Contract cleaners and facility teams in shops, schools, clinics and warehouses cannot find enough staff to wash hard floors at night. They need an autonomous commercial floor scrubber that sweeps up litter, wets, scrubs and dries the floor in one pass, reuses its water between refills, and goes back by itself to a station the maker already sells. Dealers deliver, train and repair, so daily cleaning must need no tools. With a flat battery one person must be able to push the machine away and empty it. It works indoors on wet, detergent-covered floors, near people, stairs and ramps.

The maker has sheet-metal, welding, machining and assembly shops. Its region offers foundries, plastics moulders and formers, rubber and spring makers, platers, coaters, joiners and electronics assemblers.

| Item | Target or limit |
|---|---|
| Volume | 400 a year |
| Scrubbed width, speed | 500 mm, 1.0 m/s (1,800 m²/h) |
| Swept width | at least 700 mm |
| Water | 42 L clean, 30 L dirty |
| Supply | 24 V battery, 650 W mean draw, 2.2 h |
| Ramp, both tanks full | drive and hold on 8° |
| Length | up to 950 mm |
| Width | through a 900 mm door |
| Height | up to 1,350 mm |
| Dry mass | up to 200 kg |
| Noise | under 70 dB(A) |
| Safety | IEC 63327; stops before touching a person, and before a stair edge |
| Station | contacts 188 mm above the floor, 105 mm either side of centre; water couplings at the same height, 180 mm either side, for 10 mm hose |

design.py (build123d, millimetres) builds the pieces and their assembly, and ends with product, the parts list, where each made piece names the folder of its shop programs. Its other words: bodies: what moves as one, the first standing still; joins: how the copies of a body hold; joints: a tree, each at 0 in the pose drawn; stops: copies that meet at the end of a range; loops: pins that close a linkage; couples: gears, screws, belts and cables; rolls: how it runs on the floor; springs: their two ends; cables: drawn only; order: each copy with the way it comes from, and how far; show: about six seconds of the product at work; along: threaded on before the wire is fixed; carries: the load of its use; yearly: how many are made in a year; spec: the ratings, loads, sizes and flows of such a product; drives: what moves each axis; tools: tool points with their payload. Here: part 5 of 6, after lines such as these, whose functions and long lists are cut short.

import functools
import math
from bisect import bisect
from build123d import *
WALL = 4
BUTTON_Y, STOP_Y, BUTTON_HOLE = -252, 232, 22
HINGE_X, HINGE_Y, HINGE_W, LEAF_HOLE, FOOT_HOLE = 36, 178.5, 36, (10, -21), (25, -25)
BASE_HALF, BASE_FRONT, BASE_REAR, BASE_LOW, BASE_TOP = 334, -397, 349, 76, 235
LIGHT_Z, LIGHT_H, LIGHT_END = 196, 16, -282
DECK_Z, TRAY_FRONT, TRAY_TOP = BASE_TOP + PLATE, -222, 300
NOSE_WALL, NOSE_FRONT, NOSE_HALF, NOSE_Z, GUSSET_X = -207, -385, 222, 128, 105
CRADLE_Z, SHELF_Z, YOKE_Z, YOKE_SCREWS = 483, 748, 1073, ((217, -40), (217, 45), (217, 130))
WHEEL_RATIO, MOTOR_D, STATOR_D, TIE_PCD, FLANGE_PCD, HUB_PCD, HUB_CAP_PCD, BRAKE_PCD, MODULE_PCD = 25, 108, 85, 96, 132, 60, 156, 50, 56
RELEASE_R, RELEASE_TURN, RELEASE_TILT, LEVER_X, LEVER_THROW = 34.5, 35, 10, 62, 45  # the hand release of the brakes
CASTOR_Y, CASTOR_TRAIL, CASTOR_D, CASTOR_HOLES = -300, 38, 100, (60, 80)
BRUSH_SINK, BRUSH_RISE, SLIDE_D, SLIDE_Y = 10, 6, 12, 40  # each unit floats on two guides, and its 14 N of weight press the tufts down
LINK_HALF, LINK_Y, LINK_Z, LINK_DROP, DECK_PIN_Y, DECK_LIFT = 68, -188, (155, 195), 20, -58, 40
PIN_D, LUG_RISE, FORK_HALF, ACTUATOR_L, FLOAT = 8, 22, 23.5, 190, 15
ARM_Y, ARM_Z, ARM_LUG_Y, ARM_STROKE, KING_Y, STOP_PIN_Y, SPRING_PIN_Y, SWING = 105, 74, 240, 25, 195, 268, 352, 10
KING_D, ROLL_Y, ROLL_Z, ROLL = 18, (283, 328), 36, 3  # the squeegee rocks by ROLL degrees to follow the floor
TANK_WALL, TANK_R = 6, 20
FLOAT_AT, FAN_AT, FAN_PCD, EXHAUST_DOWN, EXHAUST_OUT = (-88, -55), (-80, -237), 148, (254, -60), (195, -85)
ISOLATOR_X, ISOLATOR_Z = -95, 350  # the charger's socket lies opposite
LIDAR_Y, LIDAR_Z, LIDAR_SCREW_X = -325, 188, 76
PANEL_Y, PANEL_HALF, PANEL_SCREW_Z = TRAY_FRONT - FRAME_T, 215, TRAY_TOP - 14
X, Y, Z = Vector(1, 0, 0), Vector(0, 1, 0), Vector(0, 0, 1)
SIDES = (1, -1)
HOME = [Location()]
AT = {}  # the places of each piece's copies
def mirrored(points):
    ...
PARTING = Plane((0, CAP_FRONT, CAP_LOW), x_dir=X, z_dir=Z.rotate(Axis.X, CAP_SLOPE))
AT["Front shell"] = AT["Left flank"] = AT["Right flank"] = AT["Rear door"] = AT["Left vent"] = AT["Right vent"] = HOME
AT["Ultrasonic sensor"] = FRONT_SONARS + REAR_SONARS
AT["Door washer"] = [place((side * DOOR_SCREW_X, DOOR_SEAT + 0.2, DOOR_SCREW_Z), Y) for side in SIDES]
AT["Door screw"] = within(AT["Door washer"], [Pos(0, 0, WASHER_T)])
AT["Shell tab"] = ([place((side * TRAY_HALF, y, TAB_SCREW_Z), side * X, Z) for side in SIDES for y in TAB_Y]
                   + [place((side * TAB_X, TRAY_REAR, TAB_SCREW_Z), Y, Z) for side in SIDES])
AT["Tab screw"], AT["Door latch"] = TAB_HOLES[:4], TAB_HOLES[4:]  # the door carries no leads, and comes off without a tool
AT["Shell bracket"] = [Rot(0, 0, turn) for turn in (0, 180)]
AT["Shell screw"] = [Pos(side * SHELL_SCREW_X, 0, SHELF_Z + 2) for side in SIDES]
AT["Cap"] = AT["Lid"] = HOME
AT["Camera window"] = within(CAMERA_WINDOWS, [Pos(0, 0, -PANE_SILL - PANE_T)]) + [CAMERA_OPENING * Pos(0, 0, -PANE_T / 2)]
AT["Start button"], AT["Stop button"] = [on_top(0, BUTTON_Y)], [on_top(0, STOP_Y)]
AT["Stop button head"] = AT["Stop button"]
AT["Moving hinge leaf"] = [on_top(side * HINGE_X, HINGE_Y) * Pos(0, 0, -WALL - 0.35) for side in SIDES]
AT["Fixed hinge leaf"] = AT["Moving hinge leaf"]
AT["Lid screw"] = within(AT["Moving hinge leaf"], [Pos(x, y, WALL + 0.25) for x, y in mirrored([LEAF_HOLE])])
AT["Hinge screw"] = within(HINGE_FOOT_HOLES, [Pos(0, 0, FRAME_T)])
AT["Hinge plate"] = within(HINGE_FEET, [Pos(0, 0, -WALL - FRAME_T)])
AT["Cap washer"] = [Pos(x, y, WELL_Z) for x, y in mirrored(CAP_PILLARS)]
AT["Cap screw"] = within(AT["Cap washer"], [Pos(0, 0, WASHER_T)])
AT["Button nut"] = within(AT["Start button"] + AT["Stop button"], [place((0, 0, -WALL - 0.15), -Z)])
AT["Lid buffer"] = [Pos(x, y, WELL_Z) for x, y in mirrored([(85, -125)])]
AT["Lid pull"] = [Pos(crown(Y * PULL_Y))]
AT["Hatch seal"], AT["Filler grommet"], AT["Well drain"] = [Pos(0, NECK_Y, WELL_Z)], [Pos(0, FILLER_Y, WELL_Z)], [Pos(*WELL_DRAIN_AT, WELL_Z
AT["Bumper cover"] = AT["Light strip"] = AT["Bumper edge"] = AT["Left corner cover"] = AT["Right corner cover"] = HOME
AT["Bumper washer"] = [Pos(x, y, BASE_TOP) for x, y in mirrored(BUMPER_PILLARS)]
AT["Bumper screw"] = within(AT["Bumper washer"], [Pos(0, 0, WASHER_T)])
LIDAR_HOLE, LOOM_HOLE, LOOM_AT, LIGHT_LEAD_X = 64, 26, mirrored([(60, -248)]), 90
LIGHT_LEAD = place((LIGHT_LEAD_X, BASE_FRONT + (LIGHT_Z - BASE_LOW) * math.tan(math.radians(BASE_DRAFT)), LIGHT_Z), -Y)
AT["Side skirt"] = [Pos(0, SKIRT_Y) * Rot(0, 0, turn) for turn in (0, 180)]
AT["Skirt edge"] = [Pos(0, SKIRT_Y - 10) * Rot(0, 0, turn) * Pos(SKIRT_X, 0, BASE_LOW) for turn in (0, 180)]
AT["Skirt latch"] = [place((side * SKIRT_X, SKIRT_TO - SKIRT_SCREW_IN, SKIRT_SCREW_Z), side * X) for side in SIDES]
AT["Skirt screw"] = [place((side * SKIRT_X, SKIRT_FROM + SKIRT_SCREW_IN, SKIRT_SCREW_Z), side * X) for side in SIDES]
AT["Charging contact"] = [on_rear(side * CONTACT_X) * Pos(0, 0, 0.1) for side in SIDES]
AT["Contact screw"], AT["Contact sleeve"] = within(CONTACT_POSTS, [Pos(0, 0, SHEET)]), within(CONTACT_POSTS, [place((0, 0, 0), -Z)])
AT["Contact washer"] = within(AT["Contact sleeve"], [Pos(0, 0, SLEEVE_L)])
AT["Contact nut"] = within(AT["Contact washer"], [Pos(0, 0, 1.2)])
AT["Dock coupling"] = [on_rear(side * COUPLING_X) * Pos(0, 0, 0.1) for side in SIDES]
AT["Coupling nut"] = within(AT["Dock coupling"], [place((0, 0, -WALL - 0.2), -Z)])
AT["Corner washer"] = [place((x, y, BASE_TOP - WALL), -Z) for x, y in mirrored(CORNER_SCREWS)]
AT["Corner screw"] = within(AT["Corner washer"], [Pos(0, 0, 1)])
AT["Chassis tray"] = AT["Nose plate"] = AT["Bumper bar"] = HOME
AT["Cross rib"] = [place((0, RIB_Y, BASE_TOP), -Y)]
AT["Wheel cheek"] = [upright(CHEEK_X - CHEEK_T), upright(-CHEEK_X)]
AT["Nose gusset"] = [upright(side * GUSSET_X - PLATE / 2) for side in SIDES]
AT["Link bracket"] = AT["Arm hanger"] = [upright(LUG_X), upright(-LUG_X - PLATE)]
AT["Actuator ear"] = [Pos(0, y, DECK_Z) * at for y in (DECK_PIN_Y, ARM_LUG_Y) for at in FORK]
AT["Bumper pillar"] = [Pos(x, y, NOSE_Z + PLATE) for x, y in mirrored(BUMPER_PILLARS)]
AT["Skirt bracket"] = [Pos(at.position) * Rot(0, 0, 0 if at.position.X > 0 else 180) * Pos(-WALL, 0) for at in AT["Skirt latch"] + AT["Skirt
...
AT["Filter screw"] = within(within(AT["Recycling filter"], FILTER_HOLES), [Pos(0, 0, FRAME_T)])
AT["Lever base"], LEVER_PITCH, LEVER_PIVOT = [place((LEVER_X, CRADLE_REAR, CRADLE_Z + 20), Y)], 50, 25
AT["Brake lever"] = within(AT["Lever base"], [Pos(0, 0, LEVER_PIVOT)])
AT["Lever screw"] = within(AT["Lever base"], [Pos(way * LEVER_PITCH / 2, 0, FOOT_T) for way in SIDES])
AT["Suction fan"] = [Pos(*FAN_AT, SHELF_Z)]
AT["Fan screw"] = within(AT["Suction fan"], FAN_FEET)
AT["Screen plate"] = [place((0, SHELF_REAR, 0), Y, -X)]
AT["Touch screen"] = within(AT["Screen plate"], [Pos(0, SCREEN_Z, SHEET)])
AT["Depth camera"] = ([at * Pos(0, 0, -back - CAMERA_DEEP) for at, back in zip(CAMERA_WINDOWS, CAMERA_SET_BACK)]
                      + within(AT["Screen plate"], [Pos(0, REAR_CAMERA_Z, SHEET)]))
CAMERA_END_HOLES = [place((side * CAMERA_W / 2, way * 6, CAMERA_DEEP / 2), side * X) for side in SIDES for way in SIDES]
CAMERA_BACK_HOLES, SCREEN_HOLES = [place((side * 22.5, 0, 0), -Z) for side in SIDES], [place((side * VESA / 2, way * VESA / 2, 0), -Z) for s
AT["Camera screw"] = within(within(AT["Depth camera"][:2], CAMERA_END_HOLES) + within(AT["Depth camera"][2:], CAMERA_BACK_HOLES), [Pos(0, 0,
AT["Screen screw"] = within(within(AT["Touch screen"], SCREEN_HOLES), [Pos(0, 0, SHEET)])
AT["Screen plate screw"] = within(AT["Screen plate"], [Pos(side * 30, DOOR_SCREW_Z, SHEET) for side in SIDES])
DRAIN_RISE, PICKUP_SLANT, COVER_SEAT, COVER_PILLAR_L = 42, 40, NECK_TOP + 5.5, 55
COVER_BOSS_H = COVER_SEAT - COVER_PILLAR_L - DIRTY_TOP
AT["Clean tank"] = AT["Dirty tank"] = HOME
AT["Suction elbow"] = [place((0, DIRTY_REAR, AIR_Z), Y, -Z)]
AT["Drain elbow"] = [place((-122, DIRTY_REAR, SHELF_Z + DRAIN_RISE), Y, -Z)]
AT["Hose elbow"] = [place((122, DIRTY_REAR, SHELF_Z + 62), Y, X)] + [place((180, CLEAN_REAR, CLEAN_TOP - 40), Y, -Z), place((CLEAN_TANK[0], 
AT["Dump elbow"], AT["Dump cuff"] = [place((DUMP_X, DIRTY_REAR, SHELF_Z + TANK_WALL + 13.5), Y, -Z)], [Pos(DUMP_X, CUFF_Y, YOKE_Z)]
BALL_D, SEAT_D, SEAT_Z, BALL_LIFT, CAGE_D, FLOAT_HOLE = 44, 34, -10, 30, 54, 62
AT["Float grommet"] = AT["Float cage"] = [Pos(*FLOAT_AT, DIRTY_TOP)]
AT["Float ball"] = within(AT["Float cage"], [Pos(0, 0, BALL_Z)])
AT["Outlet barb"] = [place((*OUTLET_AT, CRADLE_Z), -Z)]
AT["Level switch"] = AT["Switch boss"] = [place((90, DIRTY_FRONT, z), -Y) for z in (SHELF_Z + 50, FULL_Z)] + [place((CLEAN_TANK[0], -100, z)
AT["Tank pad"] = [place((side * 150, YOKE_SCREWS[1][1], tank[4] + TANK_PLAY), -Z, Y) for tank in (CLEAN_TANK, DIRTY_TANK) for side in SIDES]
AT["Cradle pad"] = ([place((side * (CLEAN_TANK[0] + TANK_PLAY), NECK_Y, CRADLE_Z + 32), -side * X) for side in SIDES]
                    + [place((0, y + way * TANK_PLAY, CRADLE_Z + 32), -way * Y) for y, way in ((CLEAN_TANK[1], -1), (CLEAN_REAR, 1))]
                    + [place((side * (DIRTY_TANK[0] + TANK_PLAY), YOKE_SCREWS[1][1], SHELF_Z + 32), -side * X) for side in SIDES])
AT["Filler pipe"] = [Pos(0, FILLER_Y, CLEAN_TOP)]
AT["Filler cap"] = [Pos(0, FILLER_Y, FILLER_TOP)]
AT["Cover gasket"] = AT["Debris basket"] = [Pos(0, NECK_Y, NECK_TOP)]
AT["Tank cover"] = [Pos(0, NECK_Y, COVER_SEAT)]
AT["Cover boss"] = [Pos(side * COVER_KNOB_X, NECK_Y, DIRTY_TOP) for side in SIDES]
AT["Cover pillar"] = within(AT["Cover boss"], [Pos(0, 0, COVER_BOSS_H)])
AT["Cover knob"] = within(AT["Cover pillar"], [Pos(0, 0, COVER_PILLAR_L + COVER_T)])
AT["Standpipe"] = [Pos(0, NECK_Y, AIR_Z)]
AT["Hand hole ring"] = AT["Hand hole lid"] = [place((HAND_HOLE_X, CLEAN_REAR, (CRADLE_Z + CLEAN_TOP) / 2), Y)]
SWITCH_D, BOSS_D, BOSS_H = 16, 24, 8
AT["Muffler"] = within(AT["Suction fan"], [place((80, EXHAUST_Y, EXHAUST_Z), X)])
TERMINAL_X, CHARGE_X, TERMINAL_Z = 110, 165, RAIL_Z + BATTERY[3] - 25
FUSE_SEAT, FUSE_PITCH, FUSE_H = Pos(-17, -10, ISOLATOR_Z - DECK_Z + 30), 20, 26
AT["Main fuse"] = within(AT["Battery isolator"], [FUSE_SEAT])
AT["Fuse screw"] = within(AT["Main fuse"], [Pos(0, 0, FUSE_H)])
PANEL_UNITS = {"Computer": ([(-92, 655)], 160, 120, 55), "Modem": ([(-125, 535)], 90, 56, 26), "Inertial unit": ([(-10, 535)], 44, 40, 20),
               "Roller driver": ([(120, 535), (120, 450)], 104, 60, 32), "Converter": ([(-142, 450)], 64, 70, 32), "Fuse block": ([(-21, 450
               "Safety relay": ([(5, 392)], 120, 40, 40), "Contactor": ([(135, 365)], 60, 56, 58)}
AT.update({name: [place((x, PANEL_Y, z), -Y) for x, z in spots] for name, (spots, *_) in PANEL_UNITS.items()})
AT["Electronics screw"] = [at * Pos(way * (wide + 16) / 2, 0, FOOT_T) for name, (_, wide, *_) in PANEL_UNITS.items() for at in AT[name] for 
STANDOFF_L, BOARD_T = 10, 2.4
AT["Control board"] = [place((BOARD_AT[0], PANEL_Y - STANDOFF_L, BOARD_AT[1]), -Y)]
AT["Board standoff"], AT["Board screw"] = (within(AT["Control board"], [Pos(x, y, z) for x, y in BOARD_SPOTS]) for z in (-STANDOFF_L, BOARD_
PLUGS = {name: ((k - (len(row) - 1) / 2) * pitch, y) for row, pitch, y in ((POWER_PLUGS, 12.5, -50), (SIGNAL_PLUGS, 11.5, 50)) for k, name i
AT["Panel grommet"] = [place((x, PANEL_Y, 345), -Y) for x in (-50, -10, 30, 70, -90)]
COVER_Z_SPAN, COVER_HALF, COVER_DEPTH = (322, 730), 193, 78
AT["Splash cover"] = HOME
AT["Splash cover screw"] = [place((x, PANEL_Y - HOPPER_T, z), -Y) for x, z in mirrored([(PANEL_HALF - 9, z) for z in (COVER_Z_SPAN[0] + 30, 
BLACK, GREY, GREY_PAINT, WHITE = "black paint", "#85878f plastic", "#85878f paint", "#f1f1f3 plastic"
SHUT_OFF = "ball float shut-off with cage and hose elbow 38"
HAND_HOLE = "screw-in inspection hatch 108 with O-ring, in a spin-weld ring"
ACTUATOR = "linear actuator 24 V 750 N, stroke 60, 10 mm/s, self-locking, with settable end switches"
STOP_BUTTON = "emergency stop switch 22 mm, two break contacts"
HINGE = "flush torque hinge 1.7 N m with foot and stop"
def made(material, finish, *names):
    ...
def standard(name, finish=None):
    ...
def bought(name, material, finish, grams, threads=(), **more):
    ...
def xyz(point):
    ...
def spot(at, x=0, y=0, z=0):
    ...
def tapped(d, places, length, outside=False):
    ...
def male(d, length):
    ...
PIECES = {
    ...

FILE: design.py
    "Toothed belt": bought("toothed belt HTD 310-5M-9", "rubber CR", "black rubber", 11, flexible=True),
    "Guard standoff": bought("hexagon standoff M5 x 40, male and female", "stainless steel 304", "stainless steel", 16, male(5, 5) + tapped(5, [Pos(0, 0, GUARD_GAP)], -12)),
    "Guard screw": standard("ISO7380 M5x8"),
    **dict.fromkeys(("Door knob", "Squeegee knob"), bought("star knob 32, M6x12 stud, DIN 6336", "PA6", "black plastic", 14, male(6, 12))),
    "Hopper screw": bought("wing screw M5 x 8", "stainless steel 304", "stainless steel", 14, male(5, 8)),
    "Link bush": bought("flanged plain bush 8 x 10 x 5.5, flange 15, plastic", "acetal (POM)", "dark grey plastic", 1),
    **dict.fromkeys(("Link clip", "Actuator clip"), standard("DIN6799 6")),
    "Actuator": bought(ACTUATOR, "aluminium 6063-T6", "aluminium", 890),
    "Actuator rod": bought(ACTUATOR, "aluminium 6063-T6", "aluminium", 110),
    **made("rubber NR", "dark grey rubber", "Rear blade", "Front blade"),
    "Hose cuff": bought("push-on hose cuff 38", "rubber EPDM", "black rubber", 20),
    "Swing bush": bought("flanged plain bush 18 x 20 x 12, flange 26, plastic", "acetal (POM)", "dark grey plastic", 1.3),
    **made("acetal (POM)", "light grey plastic", "Guide roller", "Support wheel"),
    "Guide axle": bought("shoulder screw ISO 7379 8 x 16, M6", "stainless steel 304", "stainless steel", 13, tapped(6, [Pos(0, 0, -16 - 2.6)], -8.4, True)),
    "Support axle": bought("shoulder screw ISO 7379 8 x 25, M6", "stainless steel 304", "stainless steel", 17, tapped(6, [Pos(0, 0, -25 - 2.6)], -8.4, True)),
    **dict.fromkeys(("Splash cover screw", "Shell screw"), standard("ISO4762 M4x6")),
    **dict.fromkeys(("Post screw", "Panel screw", "Filter screw"), standard("ISO4762 M5x10")),
    "Shelf screw": standard("ISO4762 M8x12"),
    **dict.fromkeys(("Tank pad", "Cradle pad"), bought("self-adhesive closed-cell foam tape 200 x 15 x 8", "foam", "black rubber", 3)),
    **made("HDPE", "#dfe3e4 plastic", "Clean tank", "Dirty tank"),
    "Suction elbow": bought("spin-weld hose elbow 38 with dip pipe", "HDPE", "black plastic", 53),
    "Drain elbow": bought("weld-in hose elbow 25 with pickup tube", "HDPE", "black plastic", 18),
    "Hose elbow": bought("spin-weld hose elbow 10", "HDPE", "black plastic", 5),
    "Dump elbow": bought("weld-in hose elbow 25", "HDPE", "black plastic", 12),
    "Dump cuff": bought("drain hose cuff 25 with screw plug", "PP", "black plastic", 30),
    "Float grommet": bought("tank grommet 62 x 54 for 6 wall", "rubber EPDM", "black rubber", 10),
    "Float cage": bought(SHUT_OFF, "PP", "black plastic", 55),
    "Float ball": bought(SHUT_OFF, "PP", "white plastic", 14),
    "Cover boss": bought("blind spin-weld boss with M6 insert", "HDPE", "black plastic", 15, tapped(6, [Pos(0, 0, COVER_BOSS_H)], -12)),
    "Cover pillar": bought("round standoff M6 x 55, male and female", "stainless steel 304", "stainless steel", 47, male(6, 10) + tapped(6, [Pos(0, 0, COVER_PILLAR_L)], -12)),
    "Standpipe": bought("socket-weld elbow 38 with long leg", "HDPE", "black plastic", 35),
    "Hand hole ring": bought(HAND_HOLE, "HDPE", "black plastic", 40),
    "Hand hole lid": bought(HAND_HOLE, "PP", "black plastic", 70),
    "Outlet barb": bought("spin-weld hose barb 10", "HDPE", "black plastic", 4),
    "Level switch": bought("float switch M16 with seal, 24 V", "PP", "white plastic", 14, tapped(SWITCH_D, [Pos(0, 0, BOSS_H)], -12, True)),
    "Switch boss": bought("spin-weld boss M16", "HDPE", "black plastic", 7, tapped(SWITCH_D, [Pos(0, 0, BOSS_H)], -BOSS_H - TANK_WALL)),
    **made("HDPE", "black plastic", "Filler pipe"),
    "Filler cap": bought("vented rubber cap 50", "rubber EPDM", "#2a4f9e rubber", 20),
    **made("foam", "black rubber", "Cover gasket"),
    **made("acrylic", "clear", "Tank cover"),
    **made("acrylic", "black plastic", "Camera window"),  # the black grade that lets the cameras' infrared through
    "Debris basket": bought("strainer basket 120 x 100 for a 38 standpipe", "PP", "yellow plastic", 80),
    "Suction fan": bought("brushless bypass suction fan 24 V 350 W with built-in driver", "aluminium A380", "dark grey paint", 2200),
    "Muffler": bought("foam-lined silencer 38 with hose clip", "PP", "black plastic", 160),
    "Battery": bought("lithium iron phosphate battery 24 V 60 Ah with protection board, thermistor and a fused, switched charge port", "mild steel S235", "dark grey paint", 16000),
    "Water pump": bought("diaphragm pump 24 V 40 W, 5 L/min", "PP", "black plastic", 1400),
    "Drain pump": bought("diaphragm waste pump 24 V 40 W, 6 L/min", "PP", "black plastic", 1400),
    "Recycling filter": bought("cartridge filter 5 inch with bowl and shut-off head", "PP", "#2a4f9e plastic", 900, tapped(5, FILTER_HOLES, -9)),
    "Strainer": bought("basket strainer 80 mesh with shut-off and flush cock", "PP", "black plastic", 220),
    "Solenoid valve": bought("solenoid valve 24 V 5 W, normally shut", "PA6", "black plastic", 150),
    "Battery isolator": bought("battery isolator switch 24 V 200 A", "PA6", "#c0281e plastic", 220, tapped(8, [FUSE_SEAT], -12)),
    "Charge socket": bought("charge socket 24 V 50 A with cap", "PA6", "black plastic", 160),
    "Tray grommet": bought("grommet 30 x 26 for 5 sheet", "rubber EPDM", "black rubber", 4),
    "Panel grommet": bought("grommet 30 x 26 for 4 sheet", "rubber EPDM", "black rubber", 4),
    "Shelf grommet": bought("sealing grommet 30 for five cables and 4 sheet, IP66", "rubber EPDM", "black rubber", 11),
    "Antenna": bought("self-adhesive puck antenna, cellular and Wi-Fi, with twin coaxial lead", "ABS", "black plastic", 60),
    "Sounder": bought("warning sounder 24 V 3 W, 85 dB, IP67", "ABS", "black plastic", 70),
    "Drain grommet": bought("grommet 20 x 16 for 4 sheet", "rubber EPDM", "black rubber", 3),
    "Exhaust grommet": bought("grommet 52 x 45 for 5 sheet", "rubber EPDM", "black rubber", 8),
    "Computer": bought("fanless navigation computer 12 V 35 W", "aluminium 6063-T6", "dark grey paint", 1900),
    "Modem": bought("cellular and Wi-Fi modem 12 V 4 W", "aluminium 6063-T6", "black paint", 220),
    "Inertial unit": bought("inertial measuring unit 5 V, USB", "aluminium 6061-T6", "aluminium", 60),
    "Roller driver": bought("DC motor driver 24 V 25 A, CAN", "aluminium 6063-T6", "aluminium", 300),
    "Converter": bought("isolated converter 24 V to 12 V 10 A", "aluminium A380", "aluminium", 300),
    "Fuse block": bought("fuse block, two feeds, 10 self-resetting blade breakers to 40 A, with minus bus", "PA6", "black plastic", 260),
    "Main fuse": bought("terminal fuse 80 A in a covered holder", "PA6", "black plastic", 70),
    "Fuse screw": standard("ISO4762 M8x35"),
    "Safety relay": bought("two-channel safety relay 24 V 4 W for a stop button, an 8k2 edge and five sensors, with cross-fault and contactor monitoring", "PA6", "yellow plastic", 260),
    "Contactor": bought("contactor 24 V 100 A with mirror contact, coil 4 W with diode", "PA6", "black plastic", 420),
    **made("FR4", "green plastic", "Control board"),
    "Board standoff": bought("hexagon standoff M3 x 10, male and female", "brass C360", "brass", 2, male(3, 5) + tapped(3, [Pos(0, 0, STANDOFF_L)], -7)),
    "Board screw": standard("ISO4762 M3x6"),
    **made("ABS", GREY, "Bumper cover", "Side skirt", "Cap", "Lid", "Left corner cover", "Right corner cover"),
    **made("ABS", WHITE, "Left flank", "Right flank", "Front shell", "Rear door"),
    **dict.fromkeys(("Left vent", "Right vent"), bought("self-adhesive filter foam strip 20 x 4", "foam", "black rubber", 2)),
    **made("ABS", "black plastic", "Shell tab"),
    "Light strip": bought("self-adhesive silicone LED strip 24 V 8 W, 16 wide", "silicone", "#5d7dff plastic", 45),
    "Bumper edge": bought("pressure-sensitive rubber safety edge, closing, with 8k2 end resistor", "rubber EPDM", "black rubber", 290),
    "Skirt edge": bought("rubber edge trim for 4 sheet", "rubber EPDM", "black rubber", 110),
    **dict.fromkeys(("Bumper screw", "Cap screw"), standard("ISO7380 M6x16 A2", "stainless steel")),
    **dict.fromkeys(("Door screw", "Cover knob"), bought("knurled thumb screw M6 x 16, DIN 653", "stainless steel 304", "stainless steel", 21, male(6, 16))),
    **dict.fromkeys(("Skirt screw", "Door latch"), bought("knurled thumb screw M5 x 10, DIN 653", "stainless steel 304", GREY_PAINT, 11, male(5, 10))),
    "Hose grommet": bought("grommet 52 x 45 for 4 sheet", "rubber EPDM", "black rubber", 7),

    **dict.fromkeys(("Bumper washer", "Door washer", "Cap washer"), bought("large washer ISO 7093 M6", "stainless steel 304", "stainless steel", 2.8)),
    **dict.fromkeys(("Button nut", "Coupling nut"), bought("panel nut M22 x 1.5", "PA6", "black plastic", 2, tapped(BUTTON_HOLE, HOME, 5))),
    "Corner screw": standard("ISO7380 M5x10"),
    "Skirt latch": bought("wing screw M5 x 10", "stainless steel 304", "stainless steel", 14, male(5, 10)),
    "Corner washer": standard("ISO7089 M5"),
    **made("copper", "nickel", "Charging contact"),
    "Contact screw": standard("ISO7380 M5x16"),
    **made("brass C360", "brass", "Contact sleeve"),
    "Contact washer": bought("large washer ISO 7093 M5, brass", "brass C360", "brass", 1.6),
    "Contact nut": standard("ISO7040 M5"),
    "Dock coupling": bought("self-sealing bulkhead coupling M22, 10 barb", "acetal (POM)", "black plastic", 14, male(BUTTON_HOLE, 12)),
    "Ultrasonic sensor": bought("twin ultrasonic sensor 12 V, self-adhesive", "ABS", WHITE, 22),
    "Touch screen": bought("touch screen 7 inch 12 V 4 W, sealed, VESA 75", "glass", "black plastic", 420, tapped(4, SCREEN_HOLES, -8)),
    "Tab screw": standard("ISO7380 M5x10", "blackened steel"),
    "Depth camera": bought("depth camera 5 V 2 W, USB", "glass", "black plastic", 60, tapped(3, CAMERA_END_HOLES + CAMERA_BACK_HOLES, -6)),
    "Camera screw": standard("ISO4762 M3x8"),
    **made("rubber EPDM", "black rubber", "Hatch seal"),
    "Filler grommet": bought("grommet 56 x 50 for 4 sheet", "rubber EPDM", "black rubber", 7),
    "Well drain": bought("flush drain elbow 16, 10 barb", "ABS", "black plastic", 5),
    "Start button": bought("push button 22 mm 24 V, latching", "PA6", "black plastic", 30, male(BUTTON_HOLE, 16)),
    "Stop button": bought(STOP_BUTTON, "PA6", "black plastic", 45, male(BUTTON_HOLE, 16)),
    "Stop button head": bought(STOP_BUTTON, "PA6", "#c0281e plastic", 10),
    "Fixed hinge leaf": bought(HINGE, "zinc", GREY_PAINT, 55),
    "Moving hinge leaf": bought(HINGE, "zinc", GREY_PAINT, 26, tapped(4, [Pos(spot) for spot in mirrored([LEAF_HOLE])], -4)),
    "Hinge screw": standard("ISO7380 M4x12 A2", "stainless steel"),
    "Lid screw": standard("ISO10642 M4x8", GREY_PAINT),
    "Lid pull": bought("flush pull 90 x 28", "ABS", GREY, 16),
    "Lid buffer": bought("push-in rubber buffer 18", "rubber EPDM", "black rubber", 8),
}


# ---------------------------------------------------------------- bodies and joints

def each(*names, part=0, of=1):
    """The copies of these pieces; with part and of, that share of each."""
    return [f"{name}-{k + 1}" for name in names for k in range(len(AT[name])) if k * of // len(AT[name]) == part]


def some(name, *numbers):
    return [f"{name}-{k}" for k in numbers]


def where(copy):
    name, number = copy.rsplit("-", 1)
    return AT[name][int(number) - 1]


def hinge(name, on, moves, at, axis, **more):
    return {"name": name, "type": "hinge", "on": on, "moves": moves, "at": xyz(at), "axis": xyz(axis), **more}


def slide(name, on, moves, at, axis, travel, **more):
    return {"name": name, "type": "slide", "on": on, "moves": moves, "at": xyz(at), "axis": xyz(axis), "range": travel, **more}


def pair(*names, k):
    return [f"{name}-{k + 1}" for name in names]


HANDS, ENDS = ("left", "right"), ("front", "rear")
HOOD = ("Deck hood", "Hopper rail", "Drive plate", "Door bar", "Deck lug", "Gauge lug", "Spray bar", "Spray plug", "Spray nipple")
BODIES = {
    "frame": each("Chassis tray"),
    "castor fork": each("Castor fork"), "castor wheel": each("Castor wheel"),
    "lower link": some("Deck link", 1) + some("Link bush", 1, 2, 5, 6), "upper link": some("Deck link", 2) + some("Link bush", 3, 4, 7, 8),
    "deck": (each(*HOOD, "Idler door", "Door knob", "Roller housing", "Roller bearing outer", "Bearing retainer", "Housing screw", "Roller motor", "Roller motor screw",
                  "Toothed belt", "Guard standoff", "Belt guard", "Guard screw", "Hopper", "Hopper end", "Hopper front", "Hopper screw")
             + some("Actuator lug", 1, 2) + some("Support axle", 3, 4) + some("Link pin", 5, 6, 7, 8) + some("Link clip", 5, 6, 7, 8) + pair("Actuator pin", "Actuator clip", k=1)),
    "deck actuator": some("Actuator", 1), "deck rod": some("Actuator rod", 1),
    "squeegee actuator": some("Actuator", 2), "squeegee rod": some("Actuator rod", 2),
    "squeegee arm": (each("Squeegee arm", "King pin", "Stop pin", "Centring spring") + some("King pin clip", 1) + some("Link bush", 9, 10) + some("Actuator lug", 3, 4)
                     + pair("Actuator pin", "Actuator clip", k=3)),
    "follower": each("Follower plate", "Swing boss", "Roll boss", "Swing bush", "Support lug") + some("Support axle", 1, 2),
    "squeegee": (each("Squeegee carrier", "Roll pin", "Spring pin", "Squeegee plate", "Suction port", "Hose cuff", *STRIPS, "Band screw", "Squeegee knob", "Guide axle")
                 + some("King pin clip", 2)),
    "float": each("Float ball"), "brake lever": each("Brake lever"),
    "lid": each("Lid", "Lid pull", "Moving hinge leaf", "Lid screw"),
    "stop head": each("Stop button head")}
JOINTS = [
    hinge("castor swivel", "frame", "castor fork", (0, CASTOR_Y, NOSE_Z), Z),
    hinge("castor wheel", "castor fork", "castor wheel", AT["Castor wheel"][0].position, X),
    hinge("lower link", "frame", "lower link", (0, LINK_Y, LINK_Z[0]), X),
    hinge("upper link", "frame", "upper link", (0, LINK_Y, LINK_Z[1]), X),
    hinge("deck pivot", "lower link", "deck", (0, DECK_PIN_Y, LINK_Z[0] - LINK_DROP), X),
    hinge("deck actuator", "frame", "deck actuator", AT["Actuator"][0].position, X),
    slide("deck lift", "deck actuator", "deck rod", AT["Actuator"][0].position, Z, [-FLOAT, DECK_LIFT]),
    hinge("squeegee arm", "frame", "squeegee arm", (0, ARM_Y, ARM_Z), X),
    hinge("squeegee actuator", "frame", "squeegee actuator", AT["Actuator"][1].position, X),
    slide("squeegee lift", "squeegee actuator", "squeegee rod", AT["Actuator"][1].position, Z, [-FLOAT, ARM_STROKE]),
    hinge("squeegee swing", "squeegee arm", "follower", (0, KING_Y, FOLLOWER_Z), Z, range=[-SWING, SWING]),  # as far as the drive wheels leave room
    hinge("squeegee roll", "follower", "squeegee", (0, ROLL_Y[1], ROLL_Z), Y, range=[-ROLL, ROLL], after={"squeegee lift": ARM_STROKE}),  # when down, it lies as the floor does
    slide("float", "frame", "float", AT["Float ball"][0].position, Z, [0, BALL_LIFT], holds_by="load"),
    hinge("brake lever", "frame", "brake lever", AT["Brake lever"][0].position, X, range=[0, LEVER_THROW], holds_by=["Lever base-1", "Brake lever-1"]),
    hinge("lid", "frame", "lid", AT["Fixed hinge leaf"][0].position, -X, range=[0, 90], holds_by=["Fixed hinge leaf-1", "Moving hinge leaf-1"]),
    slide("stop", "frame", "stop head", AT["Stop button"][0].position, -Plane(AT["Stop button"][0]).z_dir, [0, 4], holds_by=["Stop button-1", "Stop button head-1"])]
COUPLES, DRIVES = [], []
for k, (hand, end) in enumerate(zip(HANDS, ENDS)):
    BODIES |= {
        f"{hand} wheel": each("Reducer output", "Wheel hub", "Tyre", "Hub cap", "Wheel screw", "Hub cap screw", part=k, of=2),
        f"{hand} rotor": each("Reducer input", "Rotor", "Rotor hub", "Rotor shaft", "Brake disc", "Motor bearing inner", "Encoder magnet", part=k, of=2),
        f"{hand} brush": each("Brush motor shaft", "Brush hub", "Side brush", "Brush pin", "Hub set screw", part=k, of=2),
        f"{hand} brush carrier": each("Brush bracket", "Brush bush", "Brush motor", "Brush motor screw", part=k, of=2),
        f"{hand} gauge wheel": pair("Support wheel", k=k + 2),
        f"{end} roller": (pair("Drive stub", "Drive pin", "Scrub roller", "Idler stub", "Roller pulley", "Pulley set screw", k=k)
                          + some("Roller bearing inner", k + 1, k + 3) + some("Roller clip", k + 1, k + 3)),
        f"{end} armature": pair("Roller motor shaft", "Motor pulley", k=k) + some("Pulley set screw", k + 3),
        f"{hand} guide roller": pair("Guide roller", k=k), f"{hand} support wheel": pair("Support wheel", k=k), f"{hand} release": pair("Brake stirrup", k=k)}
    JOINTS += [
        hinge(f"{hand} wheel", "frame", f"{hand} wheel", UNITS[k].position, X), hinge(f"{hand} rotor", "frame", f"{hand} rotor", UNITS[k].position, X),
        # The unit sinks under 0 as its tufts wear or meet a hollow, and hangs on its stop when the machine is lifted
        slide(f"{hand} brush float", "frame", f"{hand} brush carrier", AT["Brush motor"][k].position, Z, [-BRUSH_SINK, BRUSH_RISE], holds_by="load"),
        hinge(f"{hand} brush", f"{hand} brush carrier", f"{hand} brush", BRUSHES[k].position, -Z * SIDES[k]),
        hinge(f"{hand} gauge wheel", "deck", f"{hand} gauge wheel", AT["Support wheel"][k + 2].position, X),
        hinge(f"{end} roller", "deck", f"{end} roller", DRIVE_ENDS[k].position, X * SIDES[k]),
        hinge(f"{end} armature", "deck", f"{end} armature", MOTOR_ENDS[k].position, X * SIDES[k]),
        hinge(f"{hand} guide roller", "squeegee", f"{hand} guide roller", AT["Guide roller"][k].position, Z),
        hinge(f"{hand} support wheel", "follower", f"{hand} support wheel", AT["Support wheel"][k].position, X),
        hinge(f"{hand} release", "frame", f"{hand} release", AT["Brake stirrup"][k].position, Plane(AT["Brake stirrup"][k]).y_dir, range=[0, RELEASE_TILT])]
    COUPLES += [
        {"follows": f"{hand} rotor", "drive": f"{hand} wheel", "ratio": WHEEL_RATIO, "between": pair("Reducer input", "Reducer output", k=k), "unit": True},
        {"follows": f"{end} armature", "drive": f"{end} roller", "between": pair("Motor pulley", "Roller pulley", k=k), "belt": f"Toothed belt-{k + 1}"},
        {"follows": f"{hand} release", "drive": "brake lever", "ratio": RELEASE_TILT / LEVER_THROW, "cable": True}]
    DRIVES += [
        {"joint": f"{hand} wheel", "by": pair("Stator", "Rotor", k=k), "rated": 31, "peak": 78, "speed": 573, "brake": True},
        {"joint": f"{hand} brush", "by": pair("Brush motor", "Brush motor shaft", k=k), "rated": 2.7, "peak": 6, "speed": 660},
        {"joint": f"{end} roller", "by": pair("Roller motor", "Roller motor shaft", k=k), "rated": 1.7, "peak": 4.6, "speed": 5740},
        # An actuator has no brake: its screw locks itself
        {"joint": ("deck lift", "squeegee lift")[k], "by": pair("Actuator", "Actuator rod", k=k), "rated": 750, "peak": 1000, "speed": 10, "brake": True}]


# ---------------------------------------------------------------- joins

def join(kind, pieces, others):
    """Each of the pieces with the other that has its turn."""
    return [[copy, others[k * len(others) // len(pieces)], kind] for k, copy in enumerate(pieces)]


def joined(kind, *pairs):
    return [row for names, other in pairs for name in names.split(", ") for row in join(kind, each(name), each(other))]


# The squeegee's walls are stitch welded from the middle outward and the seams filled with sealant
JOINS = joined(
    "weld", ("Nose plate, Cross rib, Wheel cheek, Link bracket, Arm hanger, Actuator ear, Skirt bracket, Battery rail, Rail end", "Chassis tray"), ("Rail end", "Battery rail"),
    ("Nose gusset, Bumper bar, Bumper pillar, Link bracket", "Nose plate"),
    ("Post foot, Post cap", "Post"), ("Post", "Tank cradle"), ("Door pillar", "Tank shelf"), ("Cap pillar, Camera bracket, Handle", "Tank yoke"),
    ("Drive plate, Door bar, Deck lug, Gauge lug, Spray bar, Hopper rail", "Deck hood"), ("Spray plug, Spray nipple", "Spray bar"), ("Hopper end, Hopper front", "Hopper"), ("King pin, Stop pin", "Squeegee arm"),
    ("Swing boss, Roll boss, Support lug", "Follower plate"), ("Roll pin, Spring pin", "Squeegee carrier"), ("Rear wall, Front wall, Suction port", "Squeegee plate"),
    ("Suction elbow, Drain elbow, Dump elbow, Cover boss", "Dirty tank"), ("Standpipe", "Suction elbow"), ("Outlet barb, Filler pipe, Hand hole ring", "Clean tank"),
    ("Left flank, Right flank", "Front shell"))
JOINS += join("weld", each("Actuator lug"), each("Deck hood", "Squeegee arm")) + join("weld", each("Switch boss"), each("Dirty tank", "Clean tank"))
JOINS += join("weld", each("Hose elbow"), each("Dirty tank", "Clean tank", "Clean tank"))
JOINS += joined(
    "glue", ("Tyre", "Wheel hub"), ("Stator", "Motor housing"), ("Rotor", "Rotor hub"), ("Encoder magnet, Reducer input", "Rotor shaft"),
    ("Light strip, Bumper edge", "Bumper cover"), ("Cover gasket", "Tank cover"), ("Antenna", "Tank yoke"),
    ("Skirt edge", "Side skirt"), ("Left vent", "Left flank"), ("Right vent", "Right flank"), ("Hinge plate, Hatch seal, Well drain", "Cap"), ("Lid pull", "Lid"))
JOINS += join("glue", each("Ultrasonic sensor"), each("Front shell") * 4 + each("Left flank", "Right flank")) + join("glue", each("Camera window"), each("Cap", "Cap", "Rear door"))
JOINS += join("glue", each("Shell tab"), each("Left flank", "Right flank", "Rear door")) + join("glue", each("Shell bracket"), each("Left flank", "Right flank"))
JOINS += join("glue", each("Tank pad"), each("Tank shelf", "Tank yoke")) + join("glue", each("Cradle pad"), each("Tank cradle", "Tank cradle", "Tank yoke"))
# Grommets and buffers are pushed through their holes and hold by a lip
JOINS += joined(
    "press", ("Rotor hub, Motor bearing inner", "Rotor shaft"), ("Roller bearing outer", "Roller housing"), ("Drive pin", "Drive stub"),
    ("Drive grommet", "Drive cover"), ("Tray grommet, Exhaust grommet", "Chassis tray"), ("Panel grommet", "Electronics panel"), ("Filler cap", "Filler pipe"),
    ("Nose grommet", "Nose plate"), ("Hose grommet, Shelf grommet, Drain grommet", "Tank shelf"), ("Lid buffer, Filler grommet", "Cap"), ("Float grommet", "Dirty tank"),
    ("Float cage", "Float grommet"), ("Brush bush", "Brush bracket"), ("Hose cuff", "Suction port"))
JOINS += join("press", each("Swing bush"), each("Swing boss", "Roll boss"))
JOINS += join("press", each("Roller bearing inner"), each("Drive stub", "Idler stub")) + join("press", each("Link bush"), each("Deck link", "Deck link", "Squeegee arm"))
JOINS += joined("snap", ("Link clip", "Link pin"), ("Actuator clip", "Actuator pin"), ("Brush pin", "Side brush")) + join("snap", each("King pin clip"), each("King pin", "Roll pin"))
JOINS += join("snap", each("Roller clip"), each("Drive stub", "Idler stub"))
JOINS += joined("rests", ("Debris basket", "Dirty tank"), ("Dump cuff", "Tank yoke")) + joined("clamp", ("Muffler", "Suction fan"))
JOINS += join("rests", some("Actuator pin", 1, 1, 3, 3), each("Actuator ear"))  # each upper pin lies in the foot of its slots, under the weight that it lifts


# ---------------------------------------------------------------- order of assembly

def put(pieces, way=None, travel=30, **more):
    return [{"put": pieces} | ({"from": xyz(way), "travel": travel} if way is not None else {}) | more]


def fit(pieces, travel=30, way=Z):
    """Steps that bring each copy in along an axis of its own; copies that come the same way share a step."""
    ways = {}
    for copy in pieces:
        ways.setdefault(tuple(xyz(Plane(where(copy)).from_local_coords(way) - where(copy).position)), []).append(copy)
    return [step for along, group in ways.items() for step in put(group, along, travel)]


def aside(name, steps, way=None, travel=30, **more):
    """A group that is built on the bench and then put in."""
    return [{"group": name, "steps": steps}] + put([f"@{name}"], way, travel, **more)


def wheel_unit(k):
    own, out, hand = (lambda *names: each(*names, part=k, of=2)), X * SIDES[k], HANDS[k]
    bearing = lambda i: pair("Motor bearing inner", "Motor bearing outer", k=2 * k + i)
    rotor = put(own("Rotor shaft")) + put(own("Rotor hub"), out, 62) + put(own("Rotor"), out, 60) + put(bearing(0), out, 36) + put(bearing(1), -out, 54)
    cover = put(own("Drive cover")) + put(own("Drive grommet"), -out, 10) + fit(own("Cable adjuster"), 10) + put(own("Drive module"), out, 60) + fit(own("Module screw"))
    unit = (put(own("Motor housing")) + put(own("Stator"), out, 32) + aside(f"{hand} rotor", rotor, out, 90) + put(own("Wave washer"), out, 28) + put(own("End shield"), out, 36)
            + put(own("Brake body", "Brake disc", "Brake stirrup"), -out, 38) + fit(own("Brake screw"), 45) + put(own("Encoder magnet"), -out, 5)
            + put(own("Reducer case", "Reducer input", "Reducer output"), out, 22) + aside(f"{hand} drive cover", cover, -out, 45) + fit(own("Tie screw"), 75))
    return (aside(f"{hand} wheel unit", unit, out, 140) + fit(own("Flange screw")) + aside(f"{hand} wheel", put(own("Wheel hub")) + put(own("Tyre"), out, 52), out, 45)
            + fit(own("Wheel screw")) + fit(own("Hub cap")) + fit(own("Hub cap screw")))


def brush_unit(k):
    own = lambda *names: each(*names, part=k, of=2)
    unit = (put(own("Brush bracket")) + fit(own("Brush bush")) + put(own("Brush motor", "Brush motor shaft"), Z, 70) + fit(own("Brush motor screw")) + put(own("Brush hub"), -Z)
            + fit(own("Hub set screw")) + put(own("Brush guide"), -Z, 70))
    return aside(f"{HANDS[k]} brush unit", unit, -Z, 80) + fit(own("Brush bracket screw"))


def roller_end(k):
    """A housing with its bearing, stub and clip, screwed to its side plate."""
    out, stub = X * (-1 if k < 2 else 1), each("Drive stub", "Idler stub")[k]
    steps = (put(pair("Roller housing", k=k)) + put(pair("Roller bearing inner", "Roller bearing outer", k=k), out, 12) + put([stub], -out, 45)
             + fit(pair("Roller clip", k=k), 16, -X))
    return aside(f"roller end {k + 1}", steps, out, 42) + fit(pair("Bearing retainer", k=k)) + fit(each("Housing screw", part=k, of=4))


def pins(name, *numbers):
    return [step for k in numbers for step in fit(some(f"{name} pin", k), 115 if name == "Actuator" else 18) + fit(some(f"{name} clip", k), 11, -X)]


CHASSIS = (put(each("Chassis tray")) + put(each("Nose plate"), -Z) + put(each("Nose gusset"), -Y) + put(each("Bumper bar"), -Y, 200) + fit(each("Bumper pillar"))
           + put(each("Cross rib", "Wheel cheek", "Arm hanger"), -Z)
           + put(each("Link bracket"), Y - Z) + put(each("Skirt bracket"), -Z) + put(each("Actuator ear"), Z) + put(each("Battery rail"), Z) + put(each("Rail end"), X)
           + fit(each("Tray grommet", "Exhaust grommet", "Nose grommet")) + fit(each("Sounder")) + fit(each("Sounder screw")))
HOOD_STEPS = (put(each("Deck hood")) + put(each("Drive plate"), -X) + put(each("Door bar", "Deck lug") + some("Actuator lug", 1, 2), Z)
              + aside("spray bar", put(each("Spray bar")) + fit(each("Spray plug", "Spray nipple")), -Z, 110) + put(each("Hopper rail"), -Z)
              + put(each("Gauge lug"), -Y) + fit(some("Support wheel", 3, 4)) + fit(some("Support axle", 3, 4), 40))
# Each belt is slipped over its pulleys while the motor stands low in its slots
DECK = (HOOD_STEPS + roller_end(0) + roller_end(1) + fit(each("Drive pin")[:1], 30, -Z) + fit(each("Drive pin")[1:], 30)
        + put(each("Roller motor", "Roller motor shaft", part=0, of=2), X, 45) + put(each("Roller motor", "Roller motor shaft", part=1, of=2), X, 45)
        + fit(each("Roller motor screw")) + fit(each("Roller pulley", "Motor pulley")) + fit(each("Pulley set screw"), 12) + put(each("Toothed belt"), in_place="wound")
        + fit(each("Guard standoff")) + put(each("Belt guard"), -X, 45) + fit(each("Guard screw")) + put(pair("Actuator", "Actuator rod", k=0), Z) + pins("Actuator", 2))
LINKS = [step for k in range(2) for step in aside(f"link {k + 1}", put(some("Deck link", k + 1)) + fit(some("Link bush", 2 * k + 1, 2 * k + 2, 2 * k + 5, 2 * k + 6)), -Z, 90)]
CARRIER = put(each("Squeegee carrier")) + put(each("Roll pin"), -Y) + put(each("Spring pin"), Z)
FOLLOWER = (put(each("Follower plate")) + put(each("Swing boss"), Z) + put(each("Support lug", "Roll boss"), -Z) + fit(each("Swing bush"))
            + fit(some("Support wheel", 1, 2)) + fit(some("Support axle", 1, 2), 40) + aside("carrier", CARRIER, Y, 60) + fit(some("King pin clip", 2), 20, -X))
ARM = (put(each("Squeegee arm")) + put(some("Actuator lug", 3, 4), Z) + put(each("King pin", "Stop pin"), -Z) + fit(some("Link bush", 9, 10))
       + aside("follower", FOLLOWER, -Z, 60) + fit(some("King pin clip", 1), 20, -X) + put(each("Centring spring"), X, 60))
SQUEEGEE = (put(each("Squeegee plate")) + put(each("Rear wall", "Front wall"), -Z) + fit(each("Suction port")) + put(each("Rear blade"), Y) + put(each("Front blade"), -Y)
            + put(each("Rear band"), Y) + put(each("Front band"), -Y) + fit(each("Band screw")) + fit(each("Guide roller")) + fit(each("Guide axle")))
IDLER_DOOR = put(each("Idler door")) + roller_end(2) + roller_end(3)
HOPPER = put(each("Hopper")) + put(each("Hopper end"), -X) + put(each("Hopper front"), X)
UPPER_FRAME = (put(each("Tank cradle")) + put(some("Post", 1, 2), X) + put(some("Post", 3, 4), -X) + put(each("Post foot"), -Z) + put(each("Post cap"), Z)
               + fit(some("Cradle pad", 1, 2, 3, 4)) + fit(each("Lever base", "Brake lever")) + fit(each("Lever screw")))
CLEAN = put(each("Clean tank")) + fit(some("Hose elbow", 2, 3) + each("Outlet barb", "Filler pipe") + some("Switch boss", 3, 4)) + fit(some("Level switch", 3, 4), 85)
CLEAN += fit(each("Hand hole ring", "Hand hole lid"))
DIRTY = put(each("Dirty tank")) + fit(some("Hose elbow", 1) + each("Dump elbow", "Cover boss", "Float grommet") + some("Switch boss", 1, 2)) + fit(each("Suction elbow"), 170)
DIRTY += put(each("Standpipe"), path=[[0, -20, 0], [0, 0, 160]]) + fit(each("Cover pillar"))
DIRTY += fit(some("Level switch", 1, 2), 85) + put(each("Drain elbow"), path=[[0, 11, 0], xyz(Y.rotate(Axis.X, PICKUP_SLANT) * 70)])
SHELF = (put(each("Tank shelf")) + fit(each("Door pillar", "Hose grommet", "Shelf grommet", "Drain grommet") + some("Tank pad", 1, 2)) + put(each("Recycling filter"), -Z)
         + fit(each("Filter screw")))

YOKE = (put(each("Tank yoke")) + fit(each("Cap pillar")) + put(each("Handle"), Z) + put(each("Camera bracket"), -Y) + fit(some("Tank pad", 3, 4) + some("Cradle pad", 5, 6) + each("Antenna"))
        + fit(some("Depth camera", 1, 2)) + fit(each("Camera screw")[:8]))
SCREEN = put(each("Screen plate")) + fit(each("Touch screen") + some("Depth camera", 3)) + fit(each("Screen screw") + each("Camera screw")[8:])
PANEL = (put(each("Electronics panel")) + fit(each("Panel grommet", "Board standoff", *PANEL_UNITS)) + fit(each("Control board")) + fit(each("Board screw", "Electronics screw")))
BUMPER = put(each("Bumper cover")) + put(each("Light strip"), -Y) + put(each("Bumper edge"), -Z)
BODY = (put(each("Front shell")) + put(each("Left flank", "Right flank"), Y) + put(each("Left vent"), X) + put(each("Right vent"), -X) + fit(some("Shell tab", 1, 2, 3, 4), 20, -Z)
        + fit(each("Shell bracket"), 20, -X) + fit(each("Ultrasonic sensor")))
DOOR = put(each("Rear door")) + put(some("Shell tab", 5, 6), -Y) + fit(some("Camera window", 3))
LID = put(each("Lid")) + fit(each("Lid pull"))
CAP = (put(each("Cap")) + fit(some("Camera window", 1, 2) + each("Start button", "Lid buffer"), 35) + fit(each("Stop button", "Stop button head"), 45)
       + fit(each("Button nut"), 45) + put(each("Hinge plate"), -Z, 150) + put(each("Well drain"), -Z, 150)
       + put(pair("Fixed hinge leaf", "Moving hinge leaf", k=0), 4 * Z - Y, 60) + put(pair("Fixed hinge leaf", "Moving hinge leaf", k=1), 4 * Z - Y, 60)
       + fit(each("Hinge screw"), 50))


def corner(k):
    own, name = (lambda *names: each(*names, part=k, of=2)), f"{HANDS[k].capitalize()} corner cover"
    steps = (put(each(name)) + fit(own("Charging contact", "Dock coupling")) + fit(own("Contact screw")) + fit(own("Contact sleeve"), 16) + fit(own("Contact washer"), 12)
             + fit(own("Contact nut"), 12) + fit(own("Coupling nut")))
    return aside(name.lower(), steps, Y, 120) + fit(own("Corner washer")) + fit(own("Corner screw"))


def drop_sensor(k):
    """Front left and right, then rear left and right."""
    own = lambda *names: each(*names, part=k, of=4)
    steps = put([each("Drop bracket", "Rear drop bracket")[k]]) + fit(own("Drop sensor")) + fit(own("Drop sensor screw"))
    return aside(f"{ENDS[k // 2]} {HANDS[k % 2]} drop sensor", steps, (-Y, Z)[k // 2], 40) + fit(each(("Drop bracket screw", "Rear drop screw")[k // 2], part=k % 2, of=2))


def skirt(k):
    return aside(f"{HANDS[k]} skirt", put(pair("Side skirt", k=k)) + put(pair("Skirt edge", k=k), -Z), X * SIDES[k], 40)


ORDER = (
    CHASSIS + wheel_unit(0) + wheel_unit(1) + put(each("Castor plate", "Castor fork", "Castor wheel"), -Z) + fit(some("Castor screw", 2, 4), 130)
    + put(some("Castor screw", 1), -Z) + put(some("Castor screw", 3), -Z) + fit(each("Castor nut"), 14)
    + brush_unit(0) + brush_unit(1)
    + aside("lidar", put(each("Lidar stand")) + fit(each("Lidar")) + fit(each("Lidar screw")), Z) + fit(each("Lidar stand screw")) + corner(0) + corner(1)
    + LINKS[2:] + pins("Link", 3, 4) + LINKS[:2] + pins("Link", 1, 2) + aside("deck", DECK, -Z, 320) + pins("Link", 5, 7)
    + put(some("Link pin", 6), path=[[-18, 0, 0], [0, 0, 65], [-300, 0, 0]]) + put(some("Link pin", 8), path=[[-18, 0, 0], [0, 0, 25], [-300, 0, 0]])
    + fit(some("Link clip", 6, 8), 11, -X)
    + aside("squeegee arm", ARM, -Z, 100) + pins("Link", 9, 10)
    + put(pair("Actuator", "Actuator rod", k=1), Z, 220) + pins("Actuator", 1, 3, 4)
    + fit(each(*FLOOR_UNITS)) + fit(each("Unit screw")) + fit(each("Main fuse")) + fit(each("Fuse screw"), 40) + drop_sensor(2) + drop_sensor(3)
    + aside("bumper", BUMPER, Z, 240) + fit(each("Bumper washer")) + fit(each("Bumper screw")) + aside("upper frame", UPPER_FRAME, Z, 230) + fit(each("Post screw"))
    + aside("clean tank", CLEAN, Z, 300) + aside("shelf", SHELF, Z, 420) + fit(each("Shelf screw"))
    + aside("panel", PANEL, -Y, 40) + fit(each("Panel screw", "Panel top screw")) + drop_sensor(0) + drop_sensor(1)
    + put(each("Splash cover"), -Y, 80) + fit(each("Splash cover screw"))
    + put(each("Suction fan"), Z) + fit(each("Fan screw")) + fit(each("Muffler"), 35)
    + aside("dirty tank", DIRTY, Z, 45) + aside("yoke", YOKE, Z, 350) + fit(each("Yoke screw")) + put(each("Float cage", "Float ball"), Z, 95)
    + put(each("Dump cuff"), path=[[0, 0, 8], [0, 45, 0]]) + aside("screen", SCREEN, Y) + fit(each("Screen plate screw"))
    # The battery slides in from the right under the finished frame, and comes out the same way
    + put(each("Battery"), -X, 540) + fit(each("Battery screw"))
    + aside("body", BODY, Z, 900) + fit(each("Shell screw", "Tab screw")) + aside("rear door", DOOR, path=[[0, 20, 0], [0, 0, -45], [0, 100, 0]])
    + fit(each("Door washer")) + fit(each("Door screw", "Door latch"))
    + aside("cap", CAP, path=[[0, 0, 25], xyz(PARTING.z_dir * 380)]) + fit(each("Cap washer")) + fit(each("Cap screw")) + fit(each("Filler grommet"), 26)
    + fit(each("Hatch seal")) + put(each("Debris basket"), Z, 105) + aside("tank cover", put(each("Tank cover")) + put(each("Cover gasket"), -Z), Z) + fit(each("Cover knob"))
    + fit(each("Filler cap"), 16) + aside("lid", LID, Z) + fit(each("Lid screw"))
    + put(each("Scrub roller"), X, 540) + aside("idler door", IDLER_DOOR, X, 40) + fit(each("Door knob")) + aside("hopper", HOPPER, X, 530) + fit(each("Hopper screw"))
    + skirt(0) + skirt(1) + fit(each("Skirt screw", "Skirt latch")) + put(each("Side brush"), -Z, 18) + fit(each("Brush pin"), 45)
    + aside("squeegee", SQUEEGEE, Y, 120) + fit(each("Squeegee knob")) + fit(each("Hose cuff")))


# ---------------------------------------------------------------- cables and hoses

def run(d, *corners, finish="black rubber"):
    """A cable or hose through corners (x, y, z), or (x, y, z, body) off the frame, each corner rounded."""
    spots, bodies = [Vector(*c[:3]) for c in corners], [c[3] if len(c) > 3 else "frame" for c in corners]
    legs = [b - a for a, b in zip(spots, spots[1:])]
    ways = [leg.normalized() for leg in legs]
    wants = [0] + [3.3 * d * math.tan(math.radians(a.get_angle(b)) / 2) for a, b in zip(ways, ways[1:])] + [0]
    room = [min(1, (leg.length - 1) / (a + b + 1e-9)) for leg, a, b in zip(legs, wants, wants[1:])]
    through = [[bodies[0], xyz(spots[0]), xyz(ways[0])]]
    for k in range(1, len(legs)):
        reach = wants[k] * min(room[k - 1], room[k])
        through += [[bodies[k], xyz(spots[k] - ways[k - 1] * reach), xyz(ways[k - 1])], [bodies[k], xyz(spots[k] + ways[k] * reach), xyz(ways[k])]]
    return {"d": d, "finish": finish, "through": through + [[bodies[-1], xyz(spots[-1]), xyz(ways[-1])]]}


def hose(d, *corners):
    return run(d, *corners, finish="dark grey rubber")


def lead(copy, x, y, z, length, way=Z):
    """Two corners: a point of a copy, and one so far out from it."""
    return spot(where(copy), x, y, z), spot(where(copy), *(Vector(x, y, z) + way * length))


LOOM_Y, OVER_BATTERY, UNDER_BATTERY, OVER_COVER = PANEL_Y - 66, CRADLE_Z - 13, DECK_Z + 25, COVER_Z_SPAN[1] + 7


def terminal(copy, x, y=0):
    """From a terminal on the face of a panel unit out to the loom."""
    deep = PANEL_UNITS[copy.rsplit("-", 1)[0]][3]
    return lead(copy, x, y, deep, PANEL_Y - LOOM_Y - deep)


def plug(name):
    return lead("Control board-1", *PLUGS[name], BOARD_T, PANEL_Y - LOOM_Y - STANDOFF_L - BOARD_T)


def socket(x, side):
    """From a socket in the computer's upper (1) or lower (-1) face."""
    return lead("Computer-1", x, side * PANEL_UNITS["Computer"][2] / 2, 44, 22, Y * side)


def through_panel(grommet, slot):
    return lead(f"Panel grommet-{grommet}", *SLOTS[slot], PANEL_Y - LOOM_Y, -125)


def under_battery(slot):
    """Through the panel's last grommet, over the feed pump and down under the battery's rail."""
    near, far = through_panel(5, slot)
    x = far[0] + SLOTS[slot][1] / 2
    return near, far, (x, -40, far[2]), (x, -15, UNDER_BATTERY), (x, 30, UNDER_BATTERY)


def through_bumper(k, slot):
    (x, y), (dx, dy) = LOOM_AT[k], SLOTS[slot]
    return (x + dx, LOOM_Y + 4, 320), (x + dx, y + dy, 280), (x + dx, y + dy, 205)


def through_shelf(k, slot, rise=24):
    (x, y, _), (dx, dy) = xyz(AT["Shelf grommet"][k].position), [*SLOTS, (0, 0)][slot]
    return (x + dx, y + dy, OVER_COVER), (x + dx, y + dy, SHELF_Z + rise)


def riser(slot):
    """From the socket in the computer's upper face that lies under this slot of the right grommet, and up through the shelf."""
    through = through_shelf(1, slot)
    return *lead("Computer-1", through[0][0] - where("Computer-1").position.X, PANEL_UNITS["Computer"][2] / 2, 44 - SLOTS[slot][1] * 0.8, 6, Y), *through


def port(copy, at, length):
    """From the root of a hose barb to so far beyond its tip."""
    return spot(where(copy) * at, z=-12), spot(where(copy) * at, z=length)


def back(corners):
    return tuple(corners)[::-1]


# Rails. 24 V, 80 A: battery, main fuse, isolator, and on to the fuse block's two feeds; its minus bus returns to the battery.
#   The feed that stays on supplies the control board (15 A) and the converter (10 A).
#   The feed through the contactor supplies both wheel drives (40 A peak; each drives its motor and its brake and reads its encoder),
#   both roller drivers (25 A) and the fan (15 A). The board charges their capacitors through 10 ohms before it closes the contactor.
#   12 V, 10 A, from the converter: the computer, and through its sockets modem, lidar, screen and ultrasonic sensors; 5 V by USB: cameras, inertial unit.
# The control board switches the side brushes, pumps, both valves, light and sounder, each behind a self-resetting fuse, reverses both lift actuators, and reads
#   the brushes' current, the start button, the level switches, the brake lever's switch and the safety relay's state. It sounds before each start and while reversing.
# The stop button's two contacts, the bumper edge, the four drop sensors and the lidar's protective field go separately to the safety relay, which feeds the sensors.
#   One of its outputs feeds the coils of the contactor and of the board's motor relay;
#   the other runs on from the fuse block to the wheel drives' safe torque off. It restarts only if the contactor's mirror contact has closed.
# The protective field reaches 450 ahead of the bumper, against 330 to stop from 1 m/s; down a ramp, which the inertial unit shows, the speed is held to 0.5 m/s; the edge is the last resort. Reversing is held to 0.3 m/s.
#   After the edge or a drop sensor has tripped, the machine is pushed clear, and the start button resets the relay.
# Without power, the lever behind the rear door lifts both brakes for pushing; its switch then bars driving.
# CAN joins board, computer, battery and roller drivers, and runs on from the fuse block inside the cables of the wheel drives and the fan.
# The charger's socket and the dock's contacts go to the battery's fused charge port, which stays dead until a charger is found.
# Each hose is held on its barb by a worm-drive clip, the suction hose on the squeegee by its cuff, and the looms by ties to the frame; leads to the covers have in-line plugs
CABLES = [
    run(8, (-TERMINAL_X, 0, TERMINAL_Z), (-TERMINAL_X, -60, TERMINAL_Z), (-72, -60, OVER_BATTERY), (-72, 316, OVER_BATTERY), *back(lead("Main fuse-1", 0, FUSE_PITCH, FUSE_H, 36)),
        finish="#c0281e rubber"),
    run(8, (-72, 300, ISOLATOR_Z + 30), (-60, 300, OVER_BATTERY), (-60, -40, OVER_BATTERY), *back(through_panel(3, 0)), (105, LOOM_Y + 16, 350), finish="#c0281e rubber"),
    run(8, (120, LOOM_Y + 16, 393), (120, LOOM_Y + 16, 412), (70, LOOM_Y, 436), *back(terminal("Fuse block-1", 40, -16)), finish="#c0281e rubber"),
    run(8, (TERMINAL_X, 0, TERMINAL_Z), (TERMINAL_X, -70, TERMINAL_Z), *back(through_panel(2, 3)), *back(terminal("Fuse block-1", 20, -16))),
    run(4, (0, 0, TERMINAL_Z), (0, -70, TERMINAL_Z), *back(through_panel(2, 2)), (10, LOOM_Y, 600), *back(plug("battery"))),
    run(8, (105, LOOM_Y + 16, 380), (70, LOOM_Y + 16, 384), (-20, LOOM_Y, 404), *back(terminal("Fuse block-1", -40, -16)), finish="#c0281e rubber"),
    run(5, *terminal("Fuse block-1", 0, 16), (-5, LOOM_Y, 520), *back(plug("supply"))),
    run(5, *terminal("Fuse block-1", -40, 16), *back(terminal("Converter-1", 20, -24))),
    run(4, *terminal("Roller driver-2", -20, -20), *back(terminal("Fuse block-1", -20, 16))),
    run(10, (-ISOLATOR_X, 306, ISOLATOR_Z + 30), (-ISOLATOR_X, 306, OVER_BATTERY), (-ISOLATOR_X, 150, OVER_BATTERY), (CHARGE_X, -45, OVER_BATTERY), (CHARGE_X, -45, TERMINAL_Z),
        (CHARGE_X, 0, TERMINAL_Z)),
    run(3, *plug("contactor"), (180, LOOM_Y, 440), (158, LOOM_Y + 16, 410), (158, LOOM_Y + 16, 393)),
    run(3, *plug("precharge"), (186, LOOM_Y, 450), (134, LOOM_Y + 8, 416), (134, LOOM_Y + 16, 393)),
    run(4, *plug("stop"), (135, LOOM_Y, 600), (38, LOOM_Y, 440), *back(terminal("Safety relay-1", 32, 14))),
    run(3, *plug("safety"), (105, LOOM_Y, 600), (12, LOOM_Y, 440), *back(terminal("Safety relay-1", 6, 14))),
    run(3, *terminal("Safety relay-1", 38, 2), (100, LOOM_Y - 6, 380), (146, LOOM_Y - 6, 372), (146, LOOM_Y + 8, 372)),
    run(3, *terminal("Safety relay-1", -38, 14), *back(terminal("Fuse block-1", -10, -16))),
    run(5, *terminal("Converter-1", -20, 24), (-162, LOOM_Y, 530), *back(socket(-70, -1))),
    run(4, *terminal("Modem-1", 0, -15), (-125, LOOM_Y, 548), *back(socket(-33, -1))),
    run(3, *terminal("Inertial unit-1", 0), (-22, LOOM_Y, 552), *back(socket(70, -1))),
    run(4, *socket(70, 1), (20, LOOM_Y, OVER_COVER), *back(plug("computer"))),
    run(4, *plug("drives"), (100, LOOM_Y, 620), *back(terminal("Roller driver-1", -20, 20))),
    run(4, *terminal("Roller driver-1", -20, -20), *back(terminal("Roller driver-2", -20, 20))),
    run(7, *terminal("Fuse block-1", 20, 16), (-15, LOOM_Y, 590), (-150, LOOM_Y, 640), (-150, LOOM_Y, 712), *through_shelf(1, 4, 40),
        (FAN_AT[0] - 38, FAN_AT[1] - 26, 788)),
    # pumps, valve and lifts
    run(4, *plug("feed pump"), (40, LOOM_Y, 490), *through_panel(1, 3), (-40, -85, 310), (-40, -85, 274), (-67, -85, 274)),
    run(4, *plug("recycling pump"), (60, LOOM_Y, 490), *through_panel(4, 3), (190, -130, 350), (258, -118, 310), (258, -100, 274), (258, -68, 274)),
    run(4, *plug("drain pump"), (48, LOOM_Y, 490), *through_panel(1, 1), (-88, -40, OVER_BATTERY), (-88, 190, OVER_BATTERY), (-215, 215, 400), (-250, 245, 330),
        (-250, 245, 274), (-223, 245, 274)),
    run(4, *plug("valve"), *through_panel(4, 1), (125, -135, 345), (125, -135, 312)),
    run(4, *plug("return valve"), (82, LOOM_Y, 600), (-60, LOOM_Y, 420), *under_battery(1), (205, 135, UNDER_BATTERY), (205, 180, UNDER_BATTERY), (205, 237, 300), (220, 237, 300)),
    run(3, *plug("sounder"), (93, LOOM_Y, 600), (-70, LOOM_Y, 420), *under_battery(3), (-56, 150, UNDER_BATTERY), (-56, 196, UNDER_BATTERY), (-56, 196, 215), spot(AT["Sounder"][0], 23, 0, 16)),
    run(4, *plug("deck lift"), *through_panel(3, 1), (35, -110, 345), (0, -20, 365), (0, -20, ACTUATOR_PIN_Z - 16, "deck actuator")),
    run(4, *plug("squeegee lift"), *through_panel(3, 2), (20, -40, OVER_BATTERY), (20, 202, OVER_BATTERY), (0, 202, 360), (0, 202, ACTUATOR_PIN_Z - 16, "squeegee actuator")),
    run(3, *plug("lever"), (85, LOOM_Y, 490), *lead("Panel grommet-4", 0, 0, PANEL_Y - LOOM_Y, -125), (72, -135, 440), (78, -40, OVER_BATTERY),
        (78, 225, OVER_BATTERY), (82, 248, OVER_BATTERY), *back(lead("Lever base-1", 12, 0, 10, 14, X))),
    # base
    run(5, *socket(40, -1), (-54, LOOM_Y, 500), *through_bumper(1, 1), (0, -262, 205), (0, LIDAR_Y + 30, 205)),
    run(3, *plug("light"), *through_bumper(0, 0), (LIGHT_LEAD_X, -340, LIGHT_Z), spot(LIGHT_LEAD, z=-25), spot(LIGHT_LEAD)),
    run(3, *terminal("Safety relay-1", -18, -14), *through_bumper(1, 3), (-136, -279, 200), (-136, -279, 95), (-135, -365, 72), (-135, BASE_FRONT + WALL + 2, 72)),
    run(4, *terminal("Safety relay-1", -30, -14), *through_bumper(1, 2), (-14, -270, 205), (-14, LIDAR_Y + 30, 205)),
    run(3, *terminal("Safety relay-1", -42, -2), *under_battery(0), (198, 150, UNDER_BATTERY + 8), (206, 200, UNDER_BATTERY + 8), (206, 255, 285), *back(lead("Drop sensor-3", -4, 0, DROP_T / 2, 12, -X))),
    run(3, *terminal("Safety relay-1", -54, -2), *under_battery(2), (-205, 150, UNDER_BATTERY), (-210, 196, UNDER_BATTERY), (-262, 205, UNDER_BATTERY), (-262, 268, 290),
        *back(lead("Drop sensor-4", -4, 0, DROP_T / 2, 12, -X))),
